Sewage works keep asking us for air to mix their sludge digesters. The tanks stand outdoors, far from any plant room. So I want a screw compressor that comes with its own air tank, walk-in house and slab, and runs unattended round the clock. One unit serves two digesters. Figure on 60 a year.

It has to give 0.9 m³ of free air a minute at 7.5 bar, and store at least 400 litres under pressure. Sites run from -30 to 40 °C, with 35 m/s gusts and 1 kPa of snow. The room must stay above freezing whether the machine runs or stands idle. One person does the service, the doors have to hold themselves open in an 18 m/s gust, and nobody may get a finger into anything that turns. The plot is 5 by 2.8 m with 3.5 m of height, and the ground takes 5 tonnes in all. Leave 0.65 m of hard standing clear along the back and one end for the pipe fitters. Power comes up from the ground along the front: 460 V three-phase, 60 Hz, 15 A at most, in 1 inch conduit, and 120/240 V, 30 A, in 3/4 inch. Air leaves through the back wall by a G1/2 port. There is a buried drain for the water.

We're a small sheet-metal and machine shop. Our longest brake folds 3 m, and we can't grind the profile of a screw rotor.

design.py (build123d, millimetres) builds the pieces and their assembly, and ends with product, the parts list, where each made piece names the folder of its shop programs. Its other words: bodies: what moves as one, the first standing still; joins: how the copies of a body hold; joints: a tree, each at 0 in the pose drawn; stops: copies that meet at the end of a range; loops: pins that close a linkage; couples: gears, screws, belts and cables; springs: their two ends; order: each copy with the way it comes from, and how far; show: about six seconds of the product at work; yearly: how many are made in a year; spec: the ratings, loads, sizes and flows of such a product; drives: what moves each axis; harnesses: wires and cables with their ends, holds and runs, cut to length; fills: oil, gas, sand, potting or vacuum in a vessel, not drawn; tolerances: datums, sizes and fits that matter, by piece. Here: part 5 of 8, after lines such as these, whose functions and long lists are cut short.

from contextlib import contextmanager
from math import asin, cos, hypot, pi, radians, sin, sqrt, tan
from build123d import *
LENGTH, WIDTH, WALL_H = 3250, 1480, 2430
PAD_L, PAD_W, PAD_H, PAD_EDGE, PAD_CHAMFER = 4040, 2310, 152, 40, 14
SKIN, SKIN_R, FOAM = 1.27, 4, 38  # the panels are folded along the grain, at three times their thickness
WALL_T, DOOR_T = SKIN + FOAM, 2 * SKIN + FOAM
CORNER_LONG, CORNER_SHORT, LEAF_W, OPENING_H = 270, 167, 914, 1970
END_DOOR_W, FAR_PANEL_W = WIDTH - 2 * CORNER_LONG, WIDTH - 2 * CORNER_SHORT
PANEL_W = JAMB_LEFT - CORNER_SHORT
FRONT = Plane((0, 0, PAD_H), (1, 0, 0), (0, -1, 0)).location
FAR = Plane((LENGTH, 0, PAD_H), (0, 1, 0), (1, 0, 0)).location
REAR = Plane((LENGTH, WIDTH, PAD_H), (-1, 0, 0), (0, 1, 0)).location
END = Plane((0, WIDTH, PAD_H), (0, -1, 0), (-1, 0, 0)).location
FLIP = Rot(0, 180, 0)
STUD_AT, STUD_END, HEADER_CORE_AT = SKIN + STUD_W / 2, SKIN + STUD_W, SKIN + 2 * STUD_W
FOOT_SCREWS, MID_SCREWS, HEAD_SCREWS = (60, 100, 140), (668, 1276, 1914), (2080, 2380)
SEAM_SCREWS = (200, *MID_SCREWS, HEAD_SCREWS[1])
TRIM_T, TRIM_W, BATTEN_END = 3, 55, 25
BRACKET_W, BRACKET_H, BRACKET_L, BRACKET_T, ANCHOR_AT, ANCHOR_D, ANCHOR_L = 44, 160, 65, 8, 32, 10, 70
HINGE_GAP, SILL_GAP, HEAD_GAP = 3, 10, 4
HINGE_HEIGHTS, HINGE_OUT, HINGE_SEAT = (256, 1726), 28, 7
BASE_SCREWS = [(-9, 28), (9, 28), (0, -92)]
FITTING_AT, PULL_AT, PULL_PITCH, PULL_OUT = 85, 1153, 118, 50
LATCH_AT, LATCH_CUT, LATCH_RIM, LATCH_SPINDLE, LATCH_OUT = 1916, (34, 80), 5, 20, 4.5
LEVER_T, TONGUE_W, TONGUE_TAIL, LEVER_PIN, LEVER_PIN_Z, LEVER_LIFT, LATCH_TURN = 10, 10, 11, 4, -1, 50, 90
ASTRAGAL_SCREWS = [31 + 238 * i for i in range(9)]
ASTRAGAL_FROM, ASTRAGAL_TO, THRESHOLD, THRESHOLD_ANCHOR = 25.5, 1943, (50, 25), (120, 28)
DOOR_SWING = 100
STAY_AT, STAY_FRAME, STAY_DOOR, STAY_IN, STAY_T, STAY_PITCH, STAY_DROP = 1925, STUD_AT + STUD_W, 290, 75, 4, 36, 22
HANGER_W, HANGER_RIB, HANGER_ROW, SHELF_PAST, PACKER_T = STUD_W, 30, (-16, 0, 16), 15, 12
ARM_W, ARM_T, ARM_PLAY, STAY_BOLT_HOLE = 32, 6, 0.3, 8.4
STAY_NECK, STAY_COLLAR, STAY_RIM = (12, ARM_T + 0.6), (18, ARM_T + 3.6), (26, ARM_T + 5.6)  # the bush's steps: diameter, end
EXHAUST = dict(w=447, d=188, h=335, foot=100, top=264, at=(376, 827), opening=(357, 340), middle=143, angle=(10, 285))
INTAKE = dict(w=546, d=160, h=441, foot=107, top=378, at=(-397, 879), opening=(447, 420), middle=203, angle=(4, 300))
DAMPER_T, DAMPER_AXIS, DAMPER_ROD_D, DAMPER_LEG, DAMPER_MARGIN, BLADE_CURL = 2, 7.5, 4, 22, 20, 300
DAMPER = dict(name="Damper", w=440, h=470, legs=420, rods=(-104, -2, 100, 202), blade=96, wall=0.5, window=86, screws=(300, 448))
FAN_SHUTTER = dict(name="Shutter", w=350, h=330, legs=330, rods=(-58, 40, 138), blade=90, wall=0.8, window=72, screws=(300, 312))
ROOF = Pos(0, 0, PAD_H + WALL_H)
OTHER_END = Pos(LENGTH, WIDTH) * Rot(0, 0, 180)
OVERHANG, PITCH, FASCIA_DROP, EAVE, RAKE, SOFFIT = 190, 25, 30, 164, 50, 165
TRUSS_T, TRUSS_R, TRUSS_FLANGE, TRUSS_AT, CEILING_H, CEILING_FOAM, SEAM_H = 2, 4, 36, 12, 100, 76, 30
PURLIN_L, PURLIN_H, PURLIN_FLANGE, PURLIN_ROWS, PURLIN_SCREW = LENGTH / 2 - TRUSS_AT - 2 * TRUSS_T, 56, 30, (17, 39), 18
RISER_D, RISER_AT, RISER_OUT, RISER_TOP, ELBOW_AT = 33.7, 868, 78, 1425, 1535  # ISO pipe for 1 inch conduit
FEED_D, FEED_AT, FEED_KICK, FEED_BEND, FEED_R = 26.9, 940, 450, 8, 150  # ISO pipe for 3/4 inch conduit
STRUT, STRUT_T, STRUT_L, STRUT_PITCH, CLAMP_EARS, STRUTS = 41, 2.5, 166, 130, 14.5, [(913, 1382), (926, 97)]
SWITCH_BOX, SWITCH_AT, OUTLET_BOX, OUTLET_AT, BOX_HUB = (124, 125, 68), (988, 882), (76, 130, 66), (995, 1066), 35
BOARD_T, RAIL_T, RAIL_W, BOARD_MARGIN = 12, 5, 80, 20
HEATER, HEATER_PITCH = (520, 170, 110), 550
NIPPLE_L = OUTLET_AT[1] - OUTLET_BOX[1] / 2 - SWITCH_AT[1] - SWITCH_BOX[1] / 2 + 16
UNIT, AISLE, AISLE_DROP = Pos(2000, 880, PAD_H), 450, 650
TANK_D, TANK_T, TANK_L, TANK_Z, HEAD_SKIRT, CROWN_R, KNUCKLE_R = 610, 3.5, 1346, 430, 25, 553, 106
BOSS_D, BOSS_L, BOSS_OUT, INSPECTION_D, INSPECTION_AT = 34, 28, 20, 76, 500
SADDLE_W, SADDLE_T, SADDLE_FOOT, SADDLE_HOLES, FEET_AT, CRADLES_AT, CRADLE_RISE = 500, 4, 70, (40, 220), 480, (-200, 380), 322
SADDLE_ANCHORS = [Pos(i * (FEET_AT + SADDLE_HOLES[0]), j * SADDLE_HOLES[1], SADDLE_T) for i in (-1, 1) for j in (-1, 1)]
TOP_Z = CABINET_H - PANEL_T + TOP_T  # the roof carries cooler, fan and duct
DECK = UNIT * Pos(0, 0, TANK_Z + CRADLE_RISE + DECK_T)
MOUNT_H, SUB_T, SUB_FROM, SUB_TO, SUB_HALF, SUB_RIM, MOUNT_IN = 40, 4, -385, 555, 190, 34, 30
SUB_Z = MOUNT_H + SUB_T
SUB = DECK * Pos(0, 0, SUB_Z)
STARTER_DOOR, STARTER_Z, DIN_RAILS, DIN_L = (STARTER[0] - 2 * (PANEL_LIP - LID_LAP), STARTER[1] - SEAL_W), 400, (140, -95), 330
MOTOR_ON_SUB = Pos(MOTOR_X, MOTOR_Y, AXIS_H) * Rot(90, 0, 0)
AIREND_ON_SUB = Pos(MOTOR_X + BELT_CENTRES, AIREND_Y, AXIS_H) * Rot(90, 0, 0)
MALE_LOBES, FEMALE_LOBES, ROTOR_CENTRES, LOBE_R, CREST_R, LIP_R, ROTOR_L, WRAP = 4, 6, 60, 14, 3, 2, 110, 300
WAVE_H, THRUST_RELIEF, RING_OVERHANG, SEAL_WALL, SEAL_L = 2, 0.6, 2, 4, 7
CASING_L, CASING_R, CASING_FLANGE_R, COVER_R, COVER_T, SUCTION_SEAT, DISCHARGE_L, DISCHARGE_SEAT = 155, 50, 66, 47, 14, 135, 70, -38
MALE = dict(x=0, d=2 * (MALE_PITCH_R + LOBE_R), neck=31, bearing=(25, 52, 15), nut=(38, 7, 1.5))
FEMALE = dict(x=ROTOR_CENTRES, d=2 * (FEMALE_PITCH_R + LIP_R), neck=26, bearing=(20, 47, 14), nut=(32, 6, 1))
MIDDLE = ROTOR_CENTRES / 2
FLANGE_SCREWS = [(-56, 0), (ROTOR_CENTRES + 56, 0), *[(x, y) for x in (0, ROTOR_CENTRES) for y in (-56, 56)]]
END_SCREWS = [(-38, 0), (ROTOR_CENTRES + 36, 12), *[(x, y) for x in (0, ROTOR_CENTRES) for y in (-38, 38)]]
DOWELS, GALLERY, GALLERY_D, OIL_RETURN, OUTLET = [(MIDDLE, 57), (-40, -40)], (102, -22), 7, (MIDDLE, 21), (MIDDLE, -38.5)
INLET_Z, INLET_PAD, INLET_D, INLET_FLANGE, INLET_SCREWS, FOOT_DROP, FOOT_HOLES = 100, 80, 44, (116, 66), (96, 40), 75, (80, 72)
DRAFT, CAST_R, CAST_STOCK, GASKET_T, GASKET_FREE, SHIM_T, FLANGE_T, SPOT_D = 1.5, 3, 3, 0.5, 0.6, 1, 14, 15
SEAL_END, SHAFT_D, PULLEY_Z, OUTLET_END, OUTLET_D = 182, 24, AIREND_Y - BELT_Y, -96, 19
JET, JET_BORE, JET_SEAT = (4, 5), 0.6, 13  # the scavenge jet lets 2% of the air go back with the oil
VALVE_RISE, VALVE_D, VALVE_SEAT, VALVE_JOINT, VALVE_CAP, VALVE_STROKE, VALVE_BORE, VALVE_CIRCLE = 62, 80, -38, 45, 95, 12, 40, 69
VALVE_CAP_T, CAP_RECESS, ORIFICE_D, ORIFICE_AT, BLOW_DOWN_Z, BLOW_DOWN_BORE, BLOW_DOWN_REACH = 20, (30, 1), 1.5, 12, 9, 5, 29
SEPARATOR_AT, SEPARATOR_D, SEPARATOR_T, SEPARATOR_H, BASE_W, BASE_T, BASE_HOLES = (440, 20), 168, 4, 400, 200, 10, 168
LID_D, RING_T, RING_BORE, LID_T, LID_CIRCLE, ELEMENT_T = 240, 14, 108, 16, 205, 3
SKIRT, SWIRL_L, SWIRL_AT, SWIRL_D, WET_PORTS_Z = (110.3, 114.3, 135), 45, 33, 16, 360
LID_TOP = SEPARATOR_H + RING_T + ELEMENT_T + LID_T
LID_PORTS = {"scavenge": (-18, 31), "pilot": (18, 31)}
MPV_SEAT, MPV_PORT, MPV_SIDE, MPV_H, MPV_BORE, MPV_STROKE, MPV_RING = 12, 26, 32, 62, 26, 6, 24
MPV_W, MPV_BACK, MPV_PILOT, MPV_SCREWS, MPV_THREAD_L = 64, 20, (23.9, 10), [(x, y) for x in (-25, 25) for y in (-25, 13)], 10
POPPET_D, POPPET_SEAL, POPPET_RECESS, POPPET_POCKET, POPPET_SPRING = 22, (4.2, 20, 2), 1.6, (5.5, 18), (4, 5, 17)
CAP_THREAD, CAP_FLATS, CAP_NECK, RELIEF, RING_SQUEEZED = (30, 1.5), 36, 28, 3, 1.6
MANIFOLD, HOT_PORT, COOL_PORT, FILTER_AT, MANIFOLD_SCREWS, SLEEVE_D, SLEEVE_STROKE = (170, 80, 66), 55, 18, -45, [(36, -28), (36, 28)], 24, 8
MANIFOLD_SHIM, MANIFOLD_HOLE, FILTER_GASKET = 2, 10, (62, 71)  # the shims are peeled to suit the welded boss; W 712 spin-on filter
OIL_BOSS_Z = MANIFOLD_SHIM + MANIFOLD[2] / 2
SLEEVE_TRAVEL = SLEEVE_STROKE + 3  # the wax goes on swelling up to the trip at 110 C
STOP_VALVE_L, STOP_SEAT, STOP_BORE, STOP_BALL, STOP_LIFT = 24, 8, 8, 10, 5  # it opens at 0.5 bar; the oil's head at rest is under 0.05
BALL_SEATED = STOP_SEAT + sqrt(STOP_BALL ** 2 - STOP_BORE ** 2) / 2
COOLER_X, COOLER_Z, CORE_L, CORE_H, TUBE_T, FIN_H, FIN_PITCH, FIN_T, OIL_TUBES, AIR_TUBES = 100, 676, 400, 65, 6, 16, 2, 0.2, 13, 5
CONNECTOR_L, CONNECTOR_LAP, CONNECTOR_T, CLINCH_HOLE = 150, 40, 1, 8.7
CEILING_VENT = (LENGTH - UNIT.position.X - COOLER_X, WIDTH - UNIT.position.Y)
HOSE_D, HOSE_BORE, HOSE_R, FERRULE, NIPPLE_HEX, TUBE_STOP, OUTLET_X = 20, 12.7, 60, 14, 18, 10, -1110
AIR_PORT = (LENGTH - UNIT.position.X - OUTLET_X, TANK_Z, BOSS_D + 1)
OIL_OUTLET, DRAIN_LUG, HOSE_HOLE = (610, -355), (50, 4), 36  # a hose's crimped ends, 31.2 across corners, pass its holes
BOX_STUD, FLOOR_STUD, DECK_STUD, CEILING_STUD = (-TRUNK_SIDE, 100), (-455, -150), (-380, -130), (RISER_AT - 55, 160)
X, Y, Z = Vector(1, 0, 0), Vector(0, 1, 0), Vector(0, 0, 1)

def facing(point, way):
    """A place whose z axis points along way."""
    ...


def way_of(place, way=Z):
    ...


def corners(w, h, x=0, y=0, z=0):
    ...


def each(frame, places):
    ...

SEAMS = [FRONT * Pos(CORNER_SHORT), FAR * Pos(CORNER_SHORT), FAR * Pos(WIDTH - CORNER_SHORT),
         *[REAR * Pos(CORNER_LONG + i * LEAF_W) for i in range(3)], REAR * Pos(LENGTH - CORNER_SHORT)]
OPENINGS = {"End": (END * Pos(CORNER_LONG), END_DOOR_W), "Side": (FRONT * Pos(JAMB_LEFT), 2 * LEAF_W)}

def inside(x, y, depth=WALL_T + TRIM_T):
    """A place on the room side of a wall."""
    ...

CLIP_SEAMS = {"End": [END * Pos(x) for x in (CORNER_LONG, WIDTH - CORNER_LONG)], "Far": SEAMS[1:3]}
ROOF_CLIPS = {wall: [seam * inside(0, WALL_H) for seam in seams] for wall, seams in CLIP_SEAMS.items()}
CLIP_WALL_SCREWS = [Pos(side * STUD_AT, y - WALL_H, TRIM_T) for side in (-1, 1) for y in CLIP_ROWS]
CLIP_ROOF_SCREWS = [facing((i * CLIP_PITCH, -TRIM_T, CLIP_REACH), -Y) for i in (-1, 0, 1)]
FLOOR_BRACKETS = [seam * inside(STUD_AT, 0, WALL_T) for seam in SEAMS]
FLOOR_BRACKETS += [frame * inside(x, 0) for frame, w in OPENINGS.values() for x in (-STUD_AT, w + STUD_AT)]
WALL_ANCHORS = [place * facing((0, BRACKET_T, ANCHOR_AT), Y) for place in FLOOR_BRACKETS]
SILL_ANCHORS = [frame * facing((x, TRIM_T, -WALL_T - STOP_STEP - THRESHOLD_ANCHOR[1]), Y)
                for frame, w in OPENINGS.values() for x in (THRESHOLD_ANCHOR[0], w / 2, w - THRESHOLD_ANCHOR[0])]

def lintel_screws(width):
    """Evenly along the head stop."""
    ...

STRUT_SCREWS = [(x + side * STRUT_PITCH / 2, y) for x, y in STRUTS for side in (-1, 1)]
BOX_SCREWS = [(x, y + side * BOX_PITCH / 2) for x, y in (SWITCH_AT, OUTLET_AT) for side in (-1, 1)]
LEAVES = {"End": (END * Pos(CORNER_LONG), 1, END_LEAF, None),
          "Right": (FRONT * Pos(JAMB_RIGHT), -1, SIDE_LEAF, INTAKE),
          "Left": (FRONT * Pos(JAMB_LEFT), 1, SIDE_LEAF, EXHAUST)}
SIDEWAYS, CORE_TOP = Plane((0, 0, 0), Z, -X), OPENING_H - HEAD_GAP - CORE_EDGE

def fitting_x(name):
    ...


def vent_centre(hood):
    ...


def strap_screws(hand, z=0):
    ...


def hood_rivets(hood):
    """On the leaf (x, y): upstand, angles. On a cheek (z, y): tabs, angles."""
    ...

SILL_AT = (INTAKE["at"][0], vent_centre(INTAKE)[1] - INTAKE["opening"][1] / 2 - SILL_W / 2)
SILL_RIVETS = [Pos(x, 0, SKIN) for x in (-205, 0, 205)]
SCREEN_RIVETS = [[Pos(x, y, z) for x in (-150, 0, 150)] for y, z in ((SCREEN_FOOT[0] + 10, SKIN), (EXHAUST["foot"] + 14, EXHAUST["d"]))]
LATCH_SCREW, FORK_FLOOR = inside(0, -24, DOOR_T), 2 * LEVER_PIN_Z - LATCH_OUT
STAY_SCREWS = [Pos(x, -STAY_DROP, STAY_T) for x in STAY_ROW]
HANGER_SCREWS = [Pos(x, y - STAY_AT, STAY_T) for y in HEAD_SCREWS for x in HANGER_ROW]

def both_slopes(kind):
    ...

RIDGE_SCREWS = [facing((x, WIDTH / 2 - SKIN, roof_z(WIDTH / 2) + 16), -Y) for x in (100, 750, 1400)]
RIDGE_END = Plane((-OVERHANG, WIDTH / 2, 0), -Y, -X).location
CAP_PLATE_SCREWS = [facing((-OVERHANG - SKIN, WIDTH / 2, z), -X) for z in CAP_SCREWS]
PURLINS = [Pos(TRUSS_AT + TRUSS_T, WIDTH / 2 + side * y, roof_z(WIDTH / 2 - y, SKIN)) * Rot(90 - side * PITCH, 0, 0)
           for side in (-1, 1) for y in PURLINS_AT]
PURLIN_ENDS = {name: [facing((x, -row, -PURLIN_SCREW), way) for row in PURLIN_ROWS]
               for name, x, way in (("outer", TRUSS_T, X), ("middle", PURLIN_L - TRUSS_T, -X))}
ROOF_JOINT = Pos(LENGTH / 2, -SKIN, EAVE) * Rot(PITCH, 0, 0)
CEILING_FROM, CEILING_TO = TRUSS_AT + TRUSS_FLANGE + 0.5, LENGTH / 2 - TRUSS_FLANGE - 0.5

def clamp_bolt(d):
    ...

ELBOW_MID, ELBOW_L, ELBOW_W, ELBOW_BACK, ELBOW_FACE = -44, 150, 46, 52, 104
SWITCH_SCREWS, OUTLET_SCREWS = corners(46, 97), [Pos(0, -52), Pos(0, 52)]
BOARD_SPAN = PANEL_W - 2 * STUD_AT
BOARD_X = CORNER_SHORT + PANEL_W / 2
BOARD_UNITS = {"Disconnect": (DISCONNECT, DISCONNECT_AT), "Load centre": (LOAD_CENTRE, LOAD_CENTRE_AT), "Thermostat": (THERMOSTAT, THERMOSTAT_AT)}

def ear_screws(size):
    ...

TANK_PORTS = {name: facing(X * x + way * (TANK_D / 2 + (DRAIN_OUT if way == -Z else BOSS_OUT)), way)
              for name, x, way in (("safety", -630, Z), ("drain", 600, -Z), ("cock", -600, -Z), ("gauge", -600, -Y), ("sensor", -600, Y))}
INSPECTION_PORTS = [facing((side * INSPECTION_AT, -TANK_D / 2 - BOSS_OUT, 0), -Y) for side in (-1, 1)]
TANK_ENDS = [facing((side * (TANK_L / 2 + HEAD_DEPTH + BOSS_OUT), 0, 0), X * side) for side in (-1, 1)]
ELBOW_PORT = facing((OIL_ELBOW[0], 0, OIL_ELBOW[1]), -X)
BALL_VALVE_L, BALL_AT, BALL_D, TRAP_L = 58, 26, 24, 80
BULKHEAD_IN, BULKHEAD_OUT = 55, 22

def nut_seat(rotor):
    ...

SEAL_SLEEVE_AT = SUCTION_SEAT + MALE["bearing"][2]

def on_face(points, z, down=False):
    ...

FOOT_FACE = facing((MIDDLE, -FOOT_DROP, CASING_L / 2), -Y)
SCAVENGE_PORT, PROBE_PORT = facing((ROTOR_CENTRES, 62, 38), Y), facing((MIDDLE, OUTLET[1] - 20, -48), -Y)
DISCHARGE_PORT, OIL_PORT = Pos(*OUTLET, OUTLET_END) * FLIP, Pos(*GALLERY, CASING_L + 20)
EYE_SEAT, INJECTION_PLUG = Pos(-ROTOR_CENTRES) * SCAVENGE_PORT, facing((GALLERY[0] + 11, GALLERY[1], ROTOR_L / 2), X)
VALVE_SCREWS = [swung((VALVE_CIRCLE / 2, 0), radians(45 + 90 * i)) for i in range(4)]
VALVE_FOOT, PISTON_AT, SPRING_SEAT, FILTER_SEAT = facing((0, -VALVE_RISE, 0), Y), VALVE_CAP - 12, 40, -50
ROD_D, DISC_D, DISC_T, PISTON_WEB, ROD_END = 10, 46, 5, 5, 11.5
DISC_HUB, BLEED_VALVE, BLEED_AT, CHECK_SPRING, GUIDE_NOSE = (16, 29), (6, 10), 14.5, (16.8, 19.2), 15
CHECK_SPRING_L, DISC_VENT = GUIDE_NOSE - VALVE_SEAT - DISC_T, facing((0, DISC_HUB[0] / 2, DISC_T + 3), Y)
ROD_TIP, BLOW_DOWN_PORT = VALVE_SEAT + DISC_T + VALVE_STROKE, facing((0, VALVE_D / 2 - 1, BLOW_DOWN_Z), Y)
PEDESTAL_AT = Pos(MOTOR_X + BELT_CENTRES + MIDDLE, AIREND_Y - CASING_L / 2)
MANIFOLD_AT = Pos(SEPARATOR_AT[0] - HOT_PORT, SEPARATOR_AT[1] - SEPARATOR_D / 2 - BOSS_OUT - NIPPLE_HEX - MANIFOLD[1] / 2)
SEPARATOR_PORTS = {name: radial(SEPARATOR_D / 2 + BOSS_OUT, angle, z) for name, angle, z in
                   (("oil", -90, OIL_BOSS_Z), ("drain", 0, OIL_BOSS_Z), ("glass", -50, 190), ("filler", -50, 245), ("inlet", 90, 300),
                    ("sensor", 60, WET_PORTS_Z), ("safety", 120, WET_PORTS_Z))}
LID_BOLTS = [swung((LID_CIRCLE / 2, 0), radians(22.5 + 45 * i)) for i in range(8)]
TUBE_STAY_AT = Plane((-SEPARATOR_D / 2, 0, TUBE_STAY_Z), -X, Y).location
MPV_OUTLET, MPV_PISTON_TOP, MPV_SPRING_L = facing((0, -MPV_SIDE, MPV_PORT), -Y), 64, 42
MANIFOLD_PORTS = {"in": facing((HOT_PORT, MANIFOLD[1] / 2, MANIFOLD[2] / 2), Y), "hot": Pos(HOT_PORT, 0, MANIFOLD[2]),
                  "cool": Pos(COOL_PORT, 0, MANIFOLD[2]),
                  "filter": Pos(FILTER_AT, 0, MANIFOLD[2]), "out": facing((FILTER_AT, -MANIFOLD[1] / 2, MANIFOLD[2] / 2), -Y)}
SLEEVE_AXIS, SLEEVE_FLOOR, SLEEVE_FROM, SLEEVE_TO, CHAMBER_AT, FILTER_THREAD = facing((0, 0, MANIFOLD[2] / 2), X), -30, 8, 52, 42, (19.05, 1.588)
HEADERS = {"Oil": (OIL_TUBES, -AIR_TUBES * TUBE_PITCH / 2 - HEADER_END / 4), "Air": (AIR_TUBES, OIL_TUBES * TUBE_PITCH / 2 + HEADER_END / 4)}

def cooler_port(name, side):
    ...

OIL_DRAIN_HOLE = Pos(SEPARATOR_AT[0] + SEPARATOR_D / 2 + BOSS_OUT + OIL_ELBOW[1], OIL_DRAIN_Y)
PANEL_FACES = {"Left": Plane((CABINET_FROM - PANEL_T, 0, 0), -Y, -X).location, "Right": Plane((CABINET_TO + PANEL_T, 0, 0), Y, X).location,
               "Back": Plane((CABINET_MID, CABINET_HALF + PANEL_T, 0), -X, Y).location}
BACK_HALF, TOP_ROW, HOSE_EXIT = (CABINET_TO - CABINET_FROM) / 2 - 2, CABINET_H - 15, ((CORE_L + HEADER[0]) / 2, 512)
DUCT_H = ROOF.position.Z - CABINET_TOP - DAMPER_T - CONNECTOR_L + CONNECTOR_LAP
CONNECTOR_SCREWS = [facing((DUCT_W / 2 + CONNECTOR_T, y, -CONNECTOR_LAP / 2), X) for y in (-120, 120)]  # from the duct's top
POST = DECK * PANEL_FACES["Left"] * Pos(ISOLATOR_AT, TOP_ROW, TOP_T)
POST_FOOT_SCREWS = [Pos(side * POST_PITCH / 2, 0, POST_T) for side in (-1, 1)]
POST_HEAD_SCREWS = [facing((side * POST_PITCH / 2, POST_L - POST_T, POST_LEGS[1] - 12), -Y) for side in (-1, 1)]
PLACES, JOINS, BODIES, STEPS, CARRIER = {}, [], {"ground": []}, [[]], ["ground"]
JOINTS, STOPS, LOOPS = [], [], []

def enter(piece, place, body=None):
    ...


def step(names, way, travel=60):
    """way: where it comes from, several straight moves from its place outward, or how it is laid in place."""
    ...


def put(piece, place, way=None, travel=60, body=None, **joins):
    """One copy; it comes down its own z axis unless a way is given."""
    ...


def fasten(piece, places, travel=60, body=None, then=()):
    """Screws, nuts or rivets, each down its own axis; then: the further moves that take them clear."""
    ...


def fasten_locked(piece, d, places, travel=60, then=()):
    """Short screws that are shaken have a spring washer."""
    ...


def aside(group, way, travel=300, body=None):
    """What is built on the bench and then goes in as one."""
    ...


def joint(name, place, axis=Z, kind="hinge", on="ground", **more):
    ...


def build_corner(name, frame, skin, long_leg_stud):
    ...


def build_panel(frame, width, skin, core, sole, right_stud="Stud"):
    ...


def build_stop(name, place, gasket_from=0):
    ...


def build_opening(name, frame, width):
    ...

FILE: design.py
def build_head_stop(name, frame, width):
    head = frame * Pos(0, OPENING_H)
    with aside(f"{name.lower()} head seal", [Z * 14, way_of(frame) * -200, Z * 600]):
        build_stop(f"{name} head stop", head * Pos(width + TRIM_W, 0, -WALL_T) * Rot(0, 0, 90), TRIM_W)
    fasten("Stud screw", [head * inside(x, STUD_AT) for x in lintel_screws(width)])


def build_walls():
    upside_down = Plane((0, WALL_H, 0), -Z, -X).location
    build_corner("near corner", FRONT, "Door end corner skin", "Stud")
    build_corner("right corner", FAR, "Side hinge corner skin", "Hinge stud")
    build_corner("far corner", REAR * upside_down, "Far end corner skin", "Stud")
    build_corner("left corner", END * upside_down, "End hinge corner skin", "Hinge stud")
    build_panel(FRONT * Pos(CORNER_SHORT), PANEL_W, "Front wall skin", "Front wall core", "Wide sole", "Hinge stud")
    build_panel(FAR * Pos(CORNER_SHORT), FAR_PANEL_W, "Far wall skin", "Far wall core", "Far sole")
    build_panel(REAR * Pos(CORNER_LONG), LEAF_W, "Drain wall skin", "Middle wall core", "Narrow sole")
    build_panel(REAR * Pos(CORNER_LONG + LEAF_W), LEAF_W, "Middle wall skin", "Middle wall core", "Narrow sole")
    build_panel(REAR * Pos(CORNER_LONG + 2 * LEAF_W), PANEL_W, "Rear wall skin", "Rear wall core", "Wide sole")
    for seam in SEAMS:
        put("Far batten" if seam in CLIP_SEAMS["Far"] else "Seam batten", seam * Pos(0, SEAM_SCREWS[0], -WALL_T), -way_of(seam), 30)
    for name, (frame, width) in OPENINGS.items():
        build_opening(name, frame, width)
    for place in FLOOR_BRACKETS:
        put("Floor bracket", place, travel=30)
    # The board and the heaters' rails share the screws of the battens and the jamb under them.
    board = FRONT * inside(BOARD_X, 0)
    put("Equipment board", board)
    shared = [board * Pos(side * BOARD_SPAN / 2, y, BOARD_T) for side in (-1, 1) for y in MID_SCREWS[1:]]
    for rail in HEATER_RAILS:
        put("Heater rail", rail)
        shared += [rail * Pos(side * BOARD_SPAN / 2, 0, RAIL_T) for side in (-1, 1)]
    fasten("Long screw", shared + [place * Pos(0, y, BRACKET_T) for place in FLOOR_BRACKETS for y in FOOT_SCREWS])
    clips = ROOF_CLIPS["End"] + ROOF_CLIPS["Far"]
    shared += [clip * screw for clip in clips for screw in CLIP_WALL_SCREWS]
    screws = [seam * inside(side * STUD_AT, y) for seam in SEAMS for side in (-1, 1) for y in SEAM_SCREWS]
    screws += [frame * inside(x, y) for frame, w in OPENINGS.values() for x in (-STUD_AT, w + STUD_AT) for y in MID_SCREWS]
    fasten("Stud screw", [s for s in screws if all((s.position - other.position).length > 20 for other in shared)])
    fasten("Anchor", WALL_ANCHORS + SILL_ANCHORS, 90)
    for clip in clips:
        put("Roof clip", clip)
        fasten("Stud screw", each(clip, CLIP_WALL_SCREWS), 120, then=[Z * 300])


HEATER_RAILS = [FRONT * inside(BOARD_X, MID_SCREWS[0]), REAR * inside(LENGTH - BOARD_X, MID_SCREWS[0])]


DAMPERS = {"intake": DAMPER, "exhaust": FAN_SHUTTER, "duct": DAMPER}


def build_damper(name, place, side=1):
    """side: -1 if it goes in with its blades ahead."""
    carrier, damper = CARRIER[-1], DAMPERS[name]
    with aside(f"{name} damper", way_of(place) * side, 100):
        frame = put(damper["name"] + " frame", place)
        for i, y in enumerate(damper["rods"], 1):
            axis, body = place * Pos(0, y, DAMPER_AXIS), f"{name} blade {i}"
            blade = put(damper["name"] + " blade", axis, body=body)
            put(damper["name"] + " rod", axis * facing((-damper["w"] / 2, 0, 0), X), travel=damper["w"] + 10, press=frame)
            joint(body, axis, -X, on=carrier, range=[0, 60], holds_by="load")
            STOPS.append({"joint": body, "at": 0, "between": [blade, frame]})


def screw_purlins(half, where):
    for purlin in each(half, PURLINS):
        fasten("Sheet screw", each(purlin, PURLIN_ENDS[where]), then=[way_of(purlin) * -PURLIN_FLANGE, way_of(purlin, Y) * 600])


def carry_in(piece, places, *moves):
    """Under the finished roof: along the aisle before the compressor, from the end door, which is open meanwhile."""
    at = sum((place.position for place in places), Vector()) / len(places) + sum(moves, Vector())
    step([enter(piece, place) for place in places], [*moves, Y * (AISLE - at.Y), Z * -AISLE_DROP, X * (-2 * OVERHANG - at.X)])
    STEPS[-1][-1]["aside"] = {name: [-END_DOOR_W, 0, 0] for name in BODIES["end door"] + BODIES["end latch"] + BODIES["end lever"]}


def build_roof(cable_ends):
    halves, purlins = (ROOF, ROOF * OTHER_END), []
    with aside("roof", Z, 700):
        for half, vented in zip(halves, (False, True)):
            ceiling = put("Vented ceiling tray" if vented else "Ceiling tray", half, travel=600)
            if vented:
                vent = half * Pos(*CEILING_VENT, -DAMPER_T)  # damper and connector come off from the room
                build_damper("duct", vent, -1)
                put("Duct connector", vent, -Z)
                fasten("Small screw", each(vent * inside(0, 0, CONNECTOR_T), corners(*DAMPER["screws"])))
            else:
                put("Clinch stud", half * Pos(*CEILING_STUD, SKIN) * FLIP, Z, 120, press=ceiling)
                fasten("Nut M6", [half * Pos(*CEILING_STUD, -2) * FLIP])
            put("Ceiling core", half * Pos(CEILING_FROM, 0, SKIN), travel=600, glue=ceiling)
            put("Vented ceiling core" if vented else "Ceiling core", half * Pos((CEILING_FROM + CEILING_TO) / 2, 0, SKIN), travel=600, glue=ceiling)
            with aside("far roof frame" if vented else "near roof frame", Z, 600):
                truss = put("End truss", half * Pos(TRUSS_AT))
                for place in each(half, both_slopes("lift")):
                    put("Lifting block", place * Pos(0, 0, -SKIN - TRUSS_T), way_of(half, X), weld=truss)  # TIG
                purlins.append([put("Purlin", place, way_of(half, X)) for place in each(half, PURLINS)])
                screw_purlins(half, "outer")
                put("Truss", half * Pos(LENGTH / 2, WIDTH) * Rot(0, 0, 180), way_of(half, X))
        for half in halves:
            screw_purlins(half, "middle")
        sheets = []
        for half, under in zip(halves, purlins):
            sheets.append(put("Right roof sheet", half, way_of(half, -Y), 800, glue=under[:2]))
            gable = put("Gable", half, way_of(half, Y), 1500)
            put("Cap packer", half * RIDGE_END, glue=gable)
            sheets.append(put("Left roof sheet", half, way_of(half, Y), 800, glue=under[2:]))
            fasten("Sheet screw", each(half, [s for kind in ("ceiling", "truss", "gable", "tab") for s in both_slopes(kind)]))
            fasten("Small screw", each(half, RIDGE_SCREWS))
            fasten("Sealing screw", each(half, both_slopes("lift")))
        with aside("ridge", Z, 250):
            caps = []
            for half, under in zip(halves, (sheets[:2], sheets[2:])):
                caps.append(put("Ridge cap", half * Pos(0, WIDTH / 2), glue=under, weld=caps))
                put("Cap plate", half * RIDGE_END, weld=caps[-1])  # TIG
        fasten("Sheet screw", [half * s for half in halves for s in CAP_PLATE_SCREWS])
        for half, pair in zip(halves, (sheets[::3], sheets[1:3])):
            put("Joint cover", half * ROOF_JOINT, glue=pair)  # its sealant runs on in the butt joint, down to the fascia's foot
        fasten("Sheet screw", [half * s * Pos(0, 0, SKIN) for half in halves for s in both_slopes("joint")])
        wire_ceiling(*cable_ends)
    fasten("Sheet screw", [half * s for half in halves for s in both_slopes("wall")])
    for clip in ROOF_CLIPS["End"] + ROOF_CLIPS["Far"]:
        carry_in("Sheet screw", each(clip, CLIP_ROOF_SCREWS), Z * -25, way_of(clip) * 150)
    for angle in (0, 180):
        band = DECK * Pos(COOLER_X, 0, TOP_Z + DUCT_H) * Rot(0, 0, angle)
        carry_in("Small screw", each(band, CONNECTOR_SCREWS), way_of(band, X) * 60)
    carry_in("Cable post", [POST], Z * -4, Y * -100, X * -20)
    carry_in("Small screw", each(POST, POST_HEAD_SCREWS), Z * -20, X * -60)
    carry_in("Small screw", each(POST, POST_FOOT_SCREWS), X * -45, Z * 200)


def build_hood(name, hood, leaf):
    frame, half = leaf * Pos(*hood["at"]), hood["w"] / 2
    upstand, on_leaf, tabs, on_angle = hood_rivets(hood)
    for side in (-1, 1):
        put(f"{name} hood angle", frame * Pos(side * (half - SKIN), sum(hood["angle"]) / 2) * Rot(0, 0, 90 + 90 * side))
    fasten("Rivet", [frame * Pos(*p, SKIN) for p in on_leaf])
    put(f"{name} hood", frame)
    for side in (-1, 1):
        put(f"{name} hood cheek", frame * Pos(side * (half - SKIN / 2)) * SIDEWAYS.location, way_of(frame), 250)
    fasten("Rivet", [frame * Pos(*p, SKIN) for p in upstand])
    fasten("Rivet", [frame * facing((side * half, y, z), X * side) for side in (-1, 1) for z, y in tabs + on_angle])
    if hood is EXHAUST:
        put("Hood screen", frame, -way_of(frame, Y), 150)
        fasten("Rivet", each(frame, SCREEN_RIVETS[0] + SCREEN_RIVETS[1]))


def build_fan(name, place, screws, screw="Small screw"):
    body = name.lower()
    step([enter(name, place), enter(name + " impeller", place, body)], way_of(place))
    fasten(screw, each(place, corners(*screws, z=1.5)))
    joint(body, place * Pos(0, 0, 40), on=CARRIER[-1])


def unlatched(*leaves):
    """Each lever is lifted out of its well, and then turned."""
    return {f"{leaf} {what}": angle for leaf in leaves for what, angle in (("lever", LEVER_LIFT), ("latch", LATCH_TURN))}


def build_door(name):
    leaf, hand, edge, hood = LEAVES[name]
    door, latch, lever = (f"{name.lower()} {what}" for what in ("door", "latch", "lever"))
    out, handed = way_of(leaf), Rot(0, 0, 90 - 90 * hand)
    with aside(door + " leaf", out, body=door):
        skin = put(f"{name} door skin", leaf)
        if hood:
            vent, kind = leaf * Pos(*vent_centre(hood)), "Intake" if hood is INTAKE else "Exhaust"
            for angle in (0, 180):
                put(f"{kind} sleeve", vent * Rot(0, 0, angle), -out, weld=skin)  # TIG tacks
        if hood is INTAKE:
            put("Sill strip", leaf * Pos(*SILL_AT))
            fasten("Rivet", each(leaf * Pos(*SILL_AT), SILL_RIVETS))
        filling = [put(f"{name} door core", leaf * Pos(0, 0, -SKIN), -out, glue=skin),
                   put("Pull block", leaf * Pos(fitting_x(name), PULL_AT, -SKIN), -out, glue=skin),
                   put("Stay block", leaf * Pos(hand * STAY_DOOR, 0, -SKIN), -out, glue=skin),
                   *[put("Hinge block", leaf * Pos(0, h, -SKIN) * handed, -out, glue=skin) for h in HINGE_HEIGHTS]]
        if hood is INTAKE:
            filling.append(put("Meeting stile", leaf * Pos(-edge, 0, -SKIN), -out, glue=skin))
        put(f"{name} door liner", leaf * Pos(0, 0, -WALL_T), -out, glue=filling)
        if hood is INTAKE:
            build_damper("intake", vent * inside(0, 0, DOOR_T))
            put("Blade guard", vent * inside(0, 0, DOOR_T))
            fasten("Small screw", each(vent * inside(0, 0, DOOR_T), corners(*DAMPER["screws"], z=2 * DAMPER_T)))
            build_stop("Astragal", leaf * Pos(-edge, ASTRAGAL_FROM, -DOOR_T))
            fasten("Astragal screw", [leaf * Pos(STUD_AT - edge, y) for y in ASTRAGAL_SCREWS])
            put("Meeting gasket", leaf * Pos(-edge, SILL_GAP, -DOOR_T) * SIDEWAYS.location, glue=skin)
        if hood is EXHAUST:
            build_damper("exhaust", vent * Pos(0, 0, -WALL_T))
            build_fan("Exhaust fan", vent * inside(0, 0, DOOR_T), FAN_SHUTTER["screws"])
        if hood:
            build_hood(kind, hood, leaf)
        put("Pull", leaf * Pos(fitting_x(name), PULL_AT))
        fasten("Pull screw", [leaf * inside(fitting_x(name), PULL_AT + side * PULL_PITCH / 2, DOOR_T) for side in (-1, 1)])
        spindle = leaf * Pos(fitting_x(name), LATCH_AT + LATCH_SPINDLE)
        case = enter("Latch body", leaf * Pos(fitting_x(name), LATCH_AT))
        head, grip = enter("Latch spindle", spindle, latch), enter("Latch lever", spindle, lever)
        step([case, head, grip], out)
        put("Latch bracket", leaf * Pos(fitting_x(name), LATCH_AT) * LATCH_SCREW)
        fasten("Cover screw", [leaf * Pos(fitting_x(name), LATCH_AT, -2) * LATCH_SCREW])
        on_leaf = leaf * inside(hand * STAY_DOOR, STAY_AT, DOOR_T)
        put("Stay leaf bracket", on_leaf)
        fasten("Stud screw", each(on_leaf, STAY_SCREWS))
    for h in HINGE_HEIGHTS:
        hinge = leaf * Pos(-hand * STUD_AT, h)
        step([enter("Hinge base", hinge), enter("Hinge strap", hinge * handed, door)], out)
        fasten("Long screw", [hinge * Pos(*p, HINGE_SEAT) for p in BASE_SCREWS])
    fasten("Long screw", each(leaf, strap_screws(hand, HINGE_SEAT)), body=door)
    first = {**unlatched("right", "left"), "left door": DOOR_SWING} if name == "Right" else unlatched(name.lower())
    joint(door, leaf * Pos(-hand * STUD_AT, HINGE_HEIGHTS[0], HINGE_OUT), Y * -hand, range=[0, DOOR_SWING], after=first)
    joint(latch, spindle, Z * hand, on=door, range=[0, LATCH_TURN], after={lever: LEVER_LIFT})
    joint(lever, spindle * Pos(0, 0, LEVER_PIN_Z), -X, on=latch, range=[0, LEVER_LIFT], holds_by="hand")
    STOPS.extend({"joint": lever, "at": angle, "between": [grip, head]} for angle in (0, LEVER_LIFT))


def build_stay(name):
    """The arm turns on the leaf and slides on the frame's bush until its slot ends."""
    leaf, hand, _, _ = LEAVES[name]
    door, stay, inward = f"{name.lower()} door", f"{name.lower()} stay", -way_of(leaf)
    on_frame = leaf * inside(hand * STAY_FRAME, STAY_AT, WALL_T + PACKER_T)
    for y in HEAD_SCREWS:
        put("Stay packer", on_frame * Pos(0, y - STAY_AT, -PACKER_T))
    put("Stay frame bracket", on_frame)
    fasten("Long screw", each(on_frame, HANGER_SCREWS))
    pivot = leaf * facing((hand * STAY_DOOR, STAY_AT, -STAY_IN), Y)
    slider, clear = leaf * facing((hand * STAY_FRAME, STAY_AT + ARM_T, -STAY_IN), -Y), [inward * 200, Z * 700]
    arm = put("Stay arm", pivot * Rot(0, 0, 90 + 90 * hand), clear, body=stay)
    for place, body in ((pivot, door), (slider, "ground")):
        pin, = fasten("Stay bush", [place], 15, body, clear)
        fasten("Stay bolt", [place * Pos(0, 0, STAY_RIM[1])], 35, body, clear)
        fasten("Lock nut M8", [place * Pos(0, 0, -STAY_T) * FLIP], 18, body, clear)
    joint(stay, pivot, on=door)
    LOOPS.append({"between": [stay, "ground"], "type": "slot", "at": list(slider.position), "axis": [0, 0, 1],
                  "along": list(way_of(leaf, X * -hand))})
    STOPS.append({"joint": door, "at": DOOR_SWING, "between": [arm, pin]})

def build_conduits():
    switch, outlet, elbow = FRONT * Pos(*SWITCH_AT), FRONT * Pos(*OUTLET_AT), FRONT * Pos(RISER_AT, ELBOW_AT)
    clamps = [("Riser", RISER_D, FRONT * Pos(RISER_AT, y, STRUT)) for _, y in STRUTS] + [("Feed", FEED_D, FRONT * Pos(FEED_AT, STRUTS[1][1], STRUT))]
    for at in STRUTS:
        put("Strut", FRONT * Pos(*at))
    fasten("Sheet screw", [FRONT * Pos(*p, STRUT_T) for p in STRUT_SCREWS])
    for name, _, place in clamps:
        put("Strut nut", place * Pos(0, 0, -STRUT_T), X, STRUT_L)
        put(f"{name} clamp", place, clamp=f"{name} conduit-1")
        fasten("Clamp screw", [place * Pos(0, 0, 3)])
    put("Riser conduit", FRONT * facing((RISER_AT, -PAD_H, RISER_OUT), Y), Z, RISER_TOP + PAD_H)
    put("Feed conduit", FRONT * Pos(FEED_AT, 0, RISER_OUT), Z, 300)
    for _, d, place in clamps:
        fasten("Clamp screw", [place * facing((CLAMP_EARS / 2, 0, clamp_bolt(d)), X)], 22)
        fasten("Nut M6", [place * facing((-CLAMP_EARS / 2, 0, clamp_bolt(d)), -X)], 10)
    put("Conduit body", elbow, Z)
    put("Wall nipple", elbow * Pos(0, 0, 36) * FLIP, travel=120)
    put("Junction box", switch, Z)
    put("Box nipple", outlet * facing((0, 8 - OUTLET_BOX[1] / 2 - NIPPLE_L, BOX_HUB), Y))
    put("Receptacle box", outlet, Z)
    put("Box nipple", switch * Pos(0, 0, 12) * FLIP, travel=90)
    fasten("Sheet screw", [FRONT * Pos(*p, 2.5) for p in BOX_SCREWS], 90)
    build_services()
    wire_conduits()
    put("Conduit cover", elbow * Pos(0, ELBOW_MID, ELBOW_FACE))
    fasten_locked("Cover screw", 4, [elbow * Pos(0, ELBOW_MID + side * 67, ELBOW_FACE + 2) for side in (-1, 1)])
    put("Blank cover", switch * Pos(0, 0, SWITCH_BOX[2]))
    put("Receptacle", outlet * Pos(0, 0, OUTLET_BOX[2]))
    fasten_locked("Cover screw", 4, each(switch * Pos(0, 0, SWITCH_BOX[2] + 2), SWITCH_SCREWS))
    fasten("Cover screw", each(outlet * Pos(0, 0, OUTLET_BOX[2] + 2), OUTLET_SCREWS))
    put("Clear cover", outlet * Pos(0, 0, OUTLET_BOX[2] + 24))


def build_services():
    for name, (size, at) in BOARD_UNITS.items():
        place = FRONT * inside(*at, WALL_T + TRIM_T + BOARD_T)
        put(name, place, [way_of(place) * 200, Z * WALL_H])
        fasten("Small screw", each(place, ear_screws(size)), 200, then=[Z * WALL_H])
    for place in [rail * Pos(0, 0, RAIL_T) for rail in HEATER_RAILS]:
        put("Heater", place, [way_of(place) * 200, Z * WALL_H])
        fasten("Small screw", [place * Pos(side * HEATER_PITCH / 2, 0, 1.5) for side in (-1, 1)], 200, then=[Z * WALL_H])


SPRINGS = []
TANK, AIREND, MOTOR, SEPARATOR = UNIT * Pos(0, 0, TANK_Z), SUB * AIREND_ON_SUB, SUB * MOTOR_ON_SUB, SUB * Pos(*SEPARATOR_AT)
BLOCK = SUB * MANIFOLD_AT * Pos(0, 0, MANIFOLD_SHIM)
VALVE, LID = AIREND * Pos(MIDDLE, INLET_PAD + VALVE_RISE, INLET_Z), SEPARATOR * Pos(0, 0, LID_TOP)
BALL_VALVE, TRAP = TANK * TANK_ENDS[0] * Rot(0, 0, 180), TANK * TANK_ENDS[1] * Pos(0, 0, NIPPLE_HEX)
OIL_COCK = facing((SEPARATOR * SEPARATOR_PORTS["drain"] * ELBOW_PORT).position, -Y)
# The oil drain's hose goes through the deck to a plugged socket before the receiver, with room for a can under it.
OIL_SOCKET, OIL_PLUG = TANK * Pos(*OIL_OUTLET, BOSS_L / 2), TANK * Pos(*OIL_OUTLET, -BOSS_L / 2) * FLIP
STARTER_BACK, SOLENOID = DECK * PANEL_FACES["Left"] * Pos(0, STARTER_Z), VALVE * Pos(0, 0, VALVE_CAP + VALVE_CAP_T)


def level(place, z):
    """The point over or under a port, z above the deck."""
    return Vector(place.position.X, place.position.Y, DECK.position.Z + z)


def ahead(place, by):
    return (place * Pos(0, 0, by)).position


def hose_routes():
    """name: first port, corners, last port"""
    hot, cool, valve, trap = BLOCK * MANIFOLD_PORTS["hot"], BLOCK * MANIFOLD_PORTS["cool"], LID * MPV_OUTLET, TRAP * Pos(0, 0, TRAP_L)
    oil_in, oil_out, air_in, air_out = (DECK * cooler_port(name, side) for name in HEADERS for side in (-1, 1))
    height, drop = valve.position.Z - DECK.position.Z, ahead(trap, 115)
    beside = drop + Y * HOSE_EXIT[0]
    return {"Hot oil hose": (hot, [level(hot, 455), level(oil_in, 455)], oil_in),
            "Cool oil hose": (cool, [level(cool, 410), level(oil_out, 410)], oil_out),
            "Hot air hose": (valve, [ahead(valve, valve.position.Y - air_in.position.Y), level(air_in, height)], air_in),
            "Cool air hose": (air_out, [level(air_out, HOSE_EXIT[1]), level(Pos(beside), HOSE_EXIT[1]), beside, drop], trap),
            "Oil drain hose": (OIL_COCK * Pos(0, 0, BALL_VALVE_L),
                               [*[level(DECK * OIL_DRAIN_HOLE, z) for z in (SUB_Z + OIL_BOSS_Z, -70)], level(OIL_SOCKET, -180)], OIL_SOCKET),
            "Outlet hose": (BALL_VALVE * Pos(0, 0, BALL_VALVE_L), [TANK.position + X * OUTLET_X], REAR * inside(*AIR_PORT[:2], BULKHEAD_IN))}


def tube_route(a, b, y):
    """Both ends point the same way; the cross run lies at y on the deck."""
    return a, [Vector(end.position.X, DECK.position.Y + y, end.position.Z) for end in (a, b)], b


HOSES = hose_routes()
TUBES = {"Discharge pipe": tube_route(AIREND * DISCHARGE_PORT, SEPARATOR * SEPARATOR_PORTS["inlet"], 250),
         "Oil pipe": tube_route(BLOCK * MANIFOLD_PORTS["out"] * Pos(0, 0, STOP_VALVE_L), AIREND * OIL_PORT, -280)}


def line_points(name):
    (a, between, b), seat = (HOSES[name], FERRULE) if name in HOSES else (TUBES[name], TUBE_STOP)
    return [ahead(a, seat), *between, ahead(b, seat)]


def spring(piece, place, length, low, high):
    SPRINGS.append({"copy": put(piece, place, travel=130), "from": [low, list(place.position)], "to": [high, list(ahead(place, length))]})


def build_cock(name, place):
    """It is shut."""
    ball = place * Pos(0, 0, BALL_AT)
    step([enter("Drain cock", place), enter("Cock lever", ball * Rot(0, -90, 0), name)], way_of(place), 25)
    joint(name, ball, Y, range=[0, 90])


def build_receiver():
    with aside("receiver", Z):
        shell = put("Receiver shell", TANK)
        for side, end in zip((-1, 1), TANK_ENDS):
            head = put("Receiver head", TANK * facing((side * TANK_L / 2, 0, 0), X * side), weld=shell)  # submerged arc
            put("Weld boss", TANK * end, weld=head)
        for name, place in TANK_PORTS.items():
            put("Small weld boss" if name in ("gauge", "sensor") else "Weld boss", TANK * place, weld=shell)
        for place in INSPECTION_PORTS:
            put("Inspection boss", TANK * place, weld=shell)
        put("Weld boss", OIL_PLUG, weld=put("Drain lug", TANK * Pos(*OIL_OUTLET), -Y, weld=shell))
        for side, x in zip((-1, 1), CRADLES_AT):
            outward = Rot(0, 0, 90 - 90 * side)
            put("Saddle", TANK * Pos(side * FEET_AT) * outward, -Z, 150, weld=shell)
            put("Cradle", TANK * Pos(x) * outward * Rot(180, 0, 0), Z, 150, weld=shell)
    fasten("Anchor", each(UNIT, SADDLE_ANCHORS), 90)
    fasten("Inspection plug", each(TANK, INSPECTION_PORTS))
    for piece, name in (("Safety valve", "safety"), ("Drain valve", "drain"), ("Pressure gauge", "gauge"), ("Pressure transducer", "sensor")):
        put(piece, TANK * TANK_PORTS[name], travel=25)
    step([enter("Ball valve", BALL_VALVE), enter("Valve lever", BALL_VALVE * Pos(0, 0, BALL_AT), "outlet valve")], -X)
    joint("outlet valve", BALL_VALVE * Pos(0, 0, BALL_AT), Y, range=[0, 90])
    build_cock("receiver cock", TANK * TANK_PORTS["cock"])  # drains and vents the receiver by hand
    put("Nipple", TANK * TANK_ENDS[1])
    put("Water separator", TRAP)


def bearing(name, place, body):
    step([enter(f"{name} outer", place), enter(f"{name} inner", place, body)], way_of(place), 120)


def build_inlet_valve():
    put("Inlet gasket", VALVE * VALVE_FOOT)
    seat = put("Inlet valve body", VALVE, Z)
    fasten("Cap screw M8x25", each(VALVE * VALVE_FOOT, corners(*INLET_SCREWS, z=FLANGE_T)), 120)
    with aside("inlet actuator", -Y, 120):
        put("Inlet cylinder", VALVE)
        put("Inlet cylinder ring", VALVE * Pos(0, 0, VALVE_JOINT - 5), Y)
        rod = put("Valve rod", VALVE, Y, 120, "inlet valve")
        spring("Inlet spring", VALVE * Pos(0, 0, SPRING_SEAT), PISTON_AT - SPRING_SEAT, "ground", "inlet valve")
        with aside("inlet piston", -Y, 60, "inlet valve"):
            piston = put("Inlet piston", VALVE * Pos(0, 0, PISTON_AT))
            put("Inlet piston ring", VALVE * Pos(0, 0, PISTON_AT + 6))
        fasten("Lock nut M6", [VALVE * Pos(0, 0, PISTON_AT + PISTON_WEB)], body="inlet valve")
        spring("Throttle spring", VALVE * Pos(0, 0, GUIDE_NOSE) * FLIP, CHECK_SPRING_L, "ground", "inlet check")
        with aside("throttle", Y, 60, "inlet check"):
            throttle = put("Throttle", VALVE * Pos(0, 0, VALVE_SEAT))
            put("Bleed valve", VALVE * Pos(BLEED_AT, 0, VALVE_SEAT))
    put("Inlet cap ring", VALVE * Pos(0, 0, VALVE_CAP - RING_SQUEEZED / 2))
    cap = put("Inlet cap", VALVE * Pos(0, 0, VALVE_CAP))
    fasten("Cap screw M5x80", each(VALVE, on_face(VALVE_SCREWS, VALVE_CAP + VALVE_CAP_T)), 90)
    put("Silencer", VALVE * Pos(0, 0, VALVE_CAP) * BLOW_DOWN_PORT)
    put("Solenoid valve", SOLENOID)
    put("Air filter", VALVE * Pos(0, 0, FILTER_SEAT) * FLIP)
    joint("inlet valve", VALVE, -Z, "slide", range=[0, VALVE_STROKE])
    joint("inlet check", VALVE, Z, "slide", range=[0, VALVE_STROKE], holds_by="load")
    STOPS.extend([{"joint": "inlet valve", "at": 0, "between": [piston, cap]},
                  {"joint": "inlet valve", "at": VALVE_STROKE, "between": [rod, throttle]},
                  {"joint": "inlet check", "at": 0, "between": [throttle, seat]},
                  {"joint": "inlet check", "at": VALVE_STROKE, "between": [throttle, rod]}])


def build_air_end():
    casing_copy = put("Rotor casing", AIREND)
    for place in each(AIREND, on_face(DOWELS, 8, True)):
        put("Dowel", place, press=casing_copy)
    with aside("rotors", Y, 260):
        put("Male rotor", AIREND, body="male rotor")
        put("Female rotor", AIREND * Pos(ROTOR_CENTRES), X, 40, "female rotor")
    put("Casing ring", AIREND * Pos(0, 0, RING_SQUEEZED / 2), Y, 100)
    put("Discharge casing", AIREND, Y, 100)
    fasten("Cap screw M8x25", each(AIREND, on_face(FLANGE_SCREWS, -FLANGE_T, True)), 100)
    for name, rotor in (("Male", MALE), ("Female", FEMALE)):
        axis, body = AIREND * Pos(rotor["x"]), f"{name.lower()} rotor"
        bearing(f"{name} roller bearing", axis * Pos(0, 0, SUCTION_SEAT), body)
        put(f"{name} shim", axis * Pos(0, 0, DISCHARGE_SEAT), Y, body=body)  # chosen to give the end gap
        bearing(f"{name} roller bearing", axis * Pos(0, 0, DISCHARGE_SEAT) * FLIP, body)
        bearing(f"{name} thrust bearing", axis * Pos(0, 0, DISCHARGE_SEAT - rotor["bearing"][2]) * FLIP, body)
        put(f"{name} locknut", axis * Pos(0, 0, nut_seat(rotor)) * FLIP, body=body)
        for place in (Pos(0, 0, SUCTION_SEAT + rotor["bearing"][2]), Pos(0, 0, nut_seat(rotor)) * FLIP):
            put(f"{name} wave spring", axis * place, travel=120)
        joint(body, axis)
    put("Seal sleeve", AIREND * Pos(0, 0, SEAL_SLEEVE_AT), travel=120, body="male rotor", press="Male rotor-1")
    put("Bearing cover gasket", AIREND * Pos(0, 0, -DISCHARGE_L - GASKET_FREE), Y)
    put("Bearing cover", AIREND, Y)
    put("Drive cover gasket", AIREND * Pos(0, 0, CASING_L), travel=120)
    with aside("sealed cover", -Y, 120):
        put("Shaft seal", AIREND * Pos(0, 0, SEAL_END - SEAL_WALL - SEAL_L), Y, press=put("Drive cover", AIREND))
    fasten("Cap screw M6x25", each(AIREND, on_face(END_SCREWS, -DISCHARGE_L - COVER_T, True) + on_face(END_SCREWS, CASING_L + COVER_T)))
    put("Set screw", AIREND * INJECTION_PLUG)
    put("Eyebolt", AIREND * EYE_SEAT)
    put("Temperature probe", AIREND * PROBE_PORT)
    put("Scavenge jet", AIREND * SCAVENGE_PORT * Pos(0, 0, -JET_SEAT))
    put("Push-in fitting", AIREND * SCAVENGE_PORT)
    put("Discharge union", AIREND * DISCHARGE_PORT)
    put("Oil union", AIREND * OIL_PORT)
    build_inlet_valve()
    put("Pedestal", SUB * PEDESTAL_AT, -Z)
    fasten_locked("Bolt M10x20", 10, each(AIREND * FOOT_FACE, corners(*FOOT_HOLES, z=SUB_T)))


def build_pressure_valve():
    with aside("pressure valve housing", Z):
        seat = put("Pressure valve body", LID)
        put("Pressure valve ring", LID * Pos(0, 0, -RELIEF / 2), -Z)
    fasten("Cap screw M6x70", each(LID, on_face(MPV_SCREWS, MPV_H)), 80)
    with aside("poppet", Z, 90, "check valve"):
        poppet, disc = put("Check poppet", LID), LID * Pos(0, 0, MPV_SEAT + POPPET_RECESS) * FLIP
        put("Poppet seal", disc)
        fasten("Poppet screw", [disc * Pos(0, 0, POPPET_SEAL[2])])
    spring("Poppet spring", LID * Pos(0, 0, MPV_SEAT + POPPET_POCKET[1]), POPPET_SPRING[2], "check valve", "pressure valve")
    with aside("pressure piston", Z, 90, "pressure valve"):
        piston = put("Pressure piston", LID)
        put("Pressure piston ring", LID * Pos(0, 0, MPV_PISTON_TOP - 8))
    spring("Pressure spring", LID * Pos(0, 0, MPV_PISTON_TOP), MPV_SPRING_L, "pressure valve", "ground")
    with aside("pressure cap", Z, 70):
        cap = put("Pressure cap", LID)
        put("Cap ring", LID * Pos(0, 0, MPV_H - RELIEF / 2), -Z)
    joint("pressure valve", LID, kind="slide", range=[0, MPV_STROKE], holds_by="load")
    joint("check valve", LID, kind="slide", range=[0, MPV_STROKE], holds_by="load", after={"pressure valve": MPV_STROKE})
    STOPS.extend([{"joint": "pressure valve", "at": MPV_STROKE, "between": [piston, cap]},
                  {"joint": "check valve", "at": 0, "between": [poppet, seat]}])


def build_manifold():
    axis = BLOCK * SLEEVE_AXIS
    put("Oil manifold", BLOCK)
    spring("Thermal spring", axis * Pos(0, 0, SLEEVE_FLOOR), SLEEVE_FROM - SLEEVE_FLOOR, "ground", "thermal valve")
    put("Thermal sleeve", axis, travel=100, body="thermal valve")
    with aside("wax element", X, 60):
        put("Thermal cap", axis * Pos(0, 0, MANIFOLD[0] / 2))
        put("Cap ring", axis * Pos(0, 0, (MANIFOLD[0] - RELIEF) / 2), -X)
        put("Wax element", axis, -X)
    put("Filter spigot", BLOCK * MANIFOLD_PORTS["filter"] * Pos(0, 0, -14))
    put("Oil filter", BLOCK * MANIFOLD_PORTS["filter"])
    outlet = BLOCK * MANIFOLD_PORTS["out"]
    seated = outlet * Pos(0, 0, BALL_SEATED)
    stop_valve = [enter("Oil stop valve", outlet), enter("Oil stop ball", seated, "oil stop valve")]
    step(stop_valve, way_of(outlet))
    joint("oil stop valve", seated, kind="slide", range=[0, STOP_LIFT], holds_by="load")
    STOPS.append({"joint": "oil stop valve", "at": 0, "between": stop_valve[::-1]})
    joint("thermal valve", axis, -Z, "slide", range=[0, SLEEVE_TRAVEL], holds_by="load")


def build_separator():
    base = put("Separator base", SEPARATOR)
    shell = put("Separator shell", SEPARATOR, weld=base)  # MIG
    for name, place in SEPARATOR_PORTS.items():
        put({"inlet": "Separator inlet", "sensor": "Small weld boss"}.get(name, "Weld boss"), SEPARATOR * place, weld=shell)
    with aside("separator top", Z, SKIRT[2] + 20):
        ring = put("Separator flange", SEPARATOR * Pos(0, 0, SEPARATOR_H), weld=shell)
        put("Separator skirt", SEPARATOR * Pos(0, 0, SEPARATOR_H) * FLIP, weld=ring)
    put("Tube stay", SEPARATOR * TUBE_STAY_AT, -X, weld=shell)
    put("Separator element", SEPARATOR * Pos(0, 0, SEPARATOR_H + RING_T), travel=160)
    put("Separator lid", LID * Pos(0, 0, -LID_T))
    fasten("Bolt M10x35", each(LID, on_face(LID_BOLTS, 0)))
    build_pressure_valve()
    for piece, name in (("Scavenge fitting", "scavenge"), ("Push-in fitting", "pilot")):
        put(piece, LID * Pos(*LID_PORTS[name]), travel=180)
    for piece, name in (("Nipple", "oil"), ("Sight glass", "glass"), ("Plug", "filler"), ("Discharge union", "inlet"), ("Safety valve", "safety"),
                        ("Pressure transducer", "sensor")):
        put(piece, SEPARATOR * SEPARATOR_PORTS[name])
    with aside("oil manifold", -Y, 60):
        build_manifold()
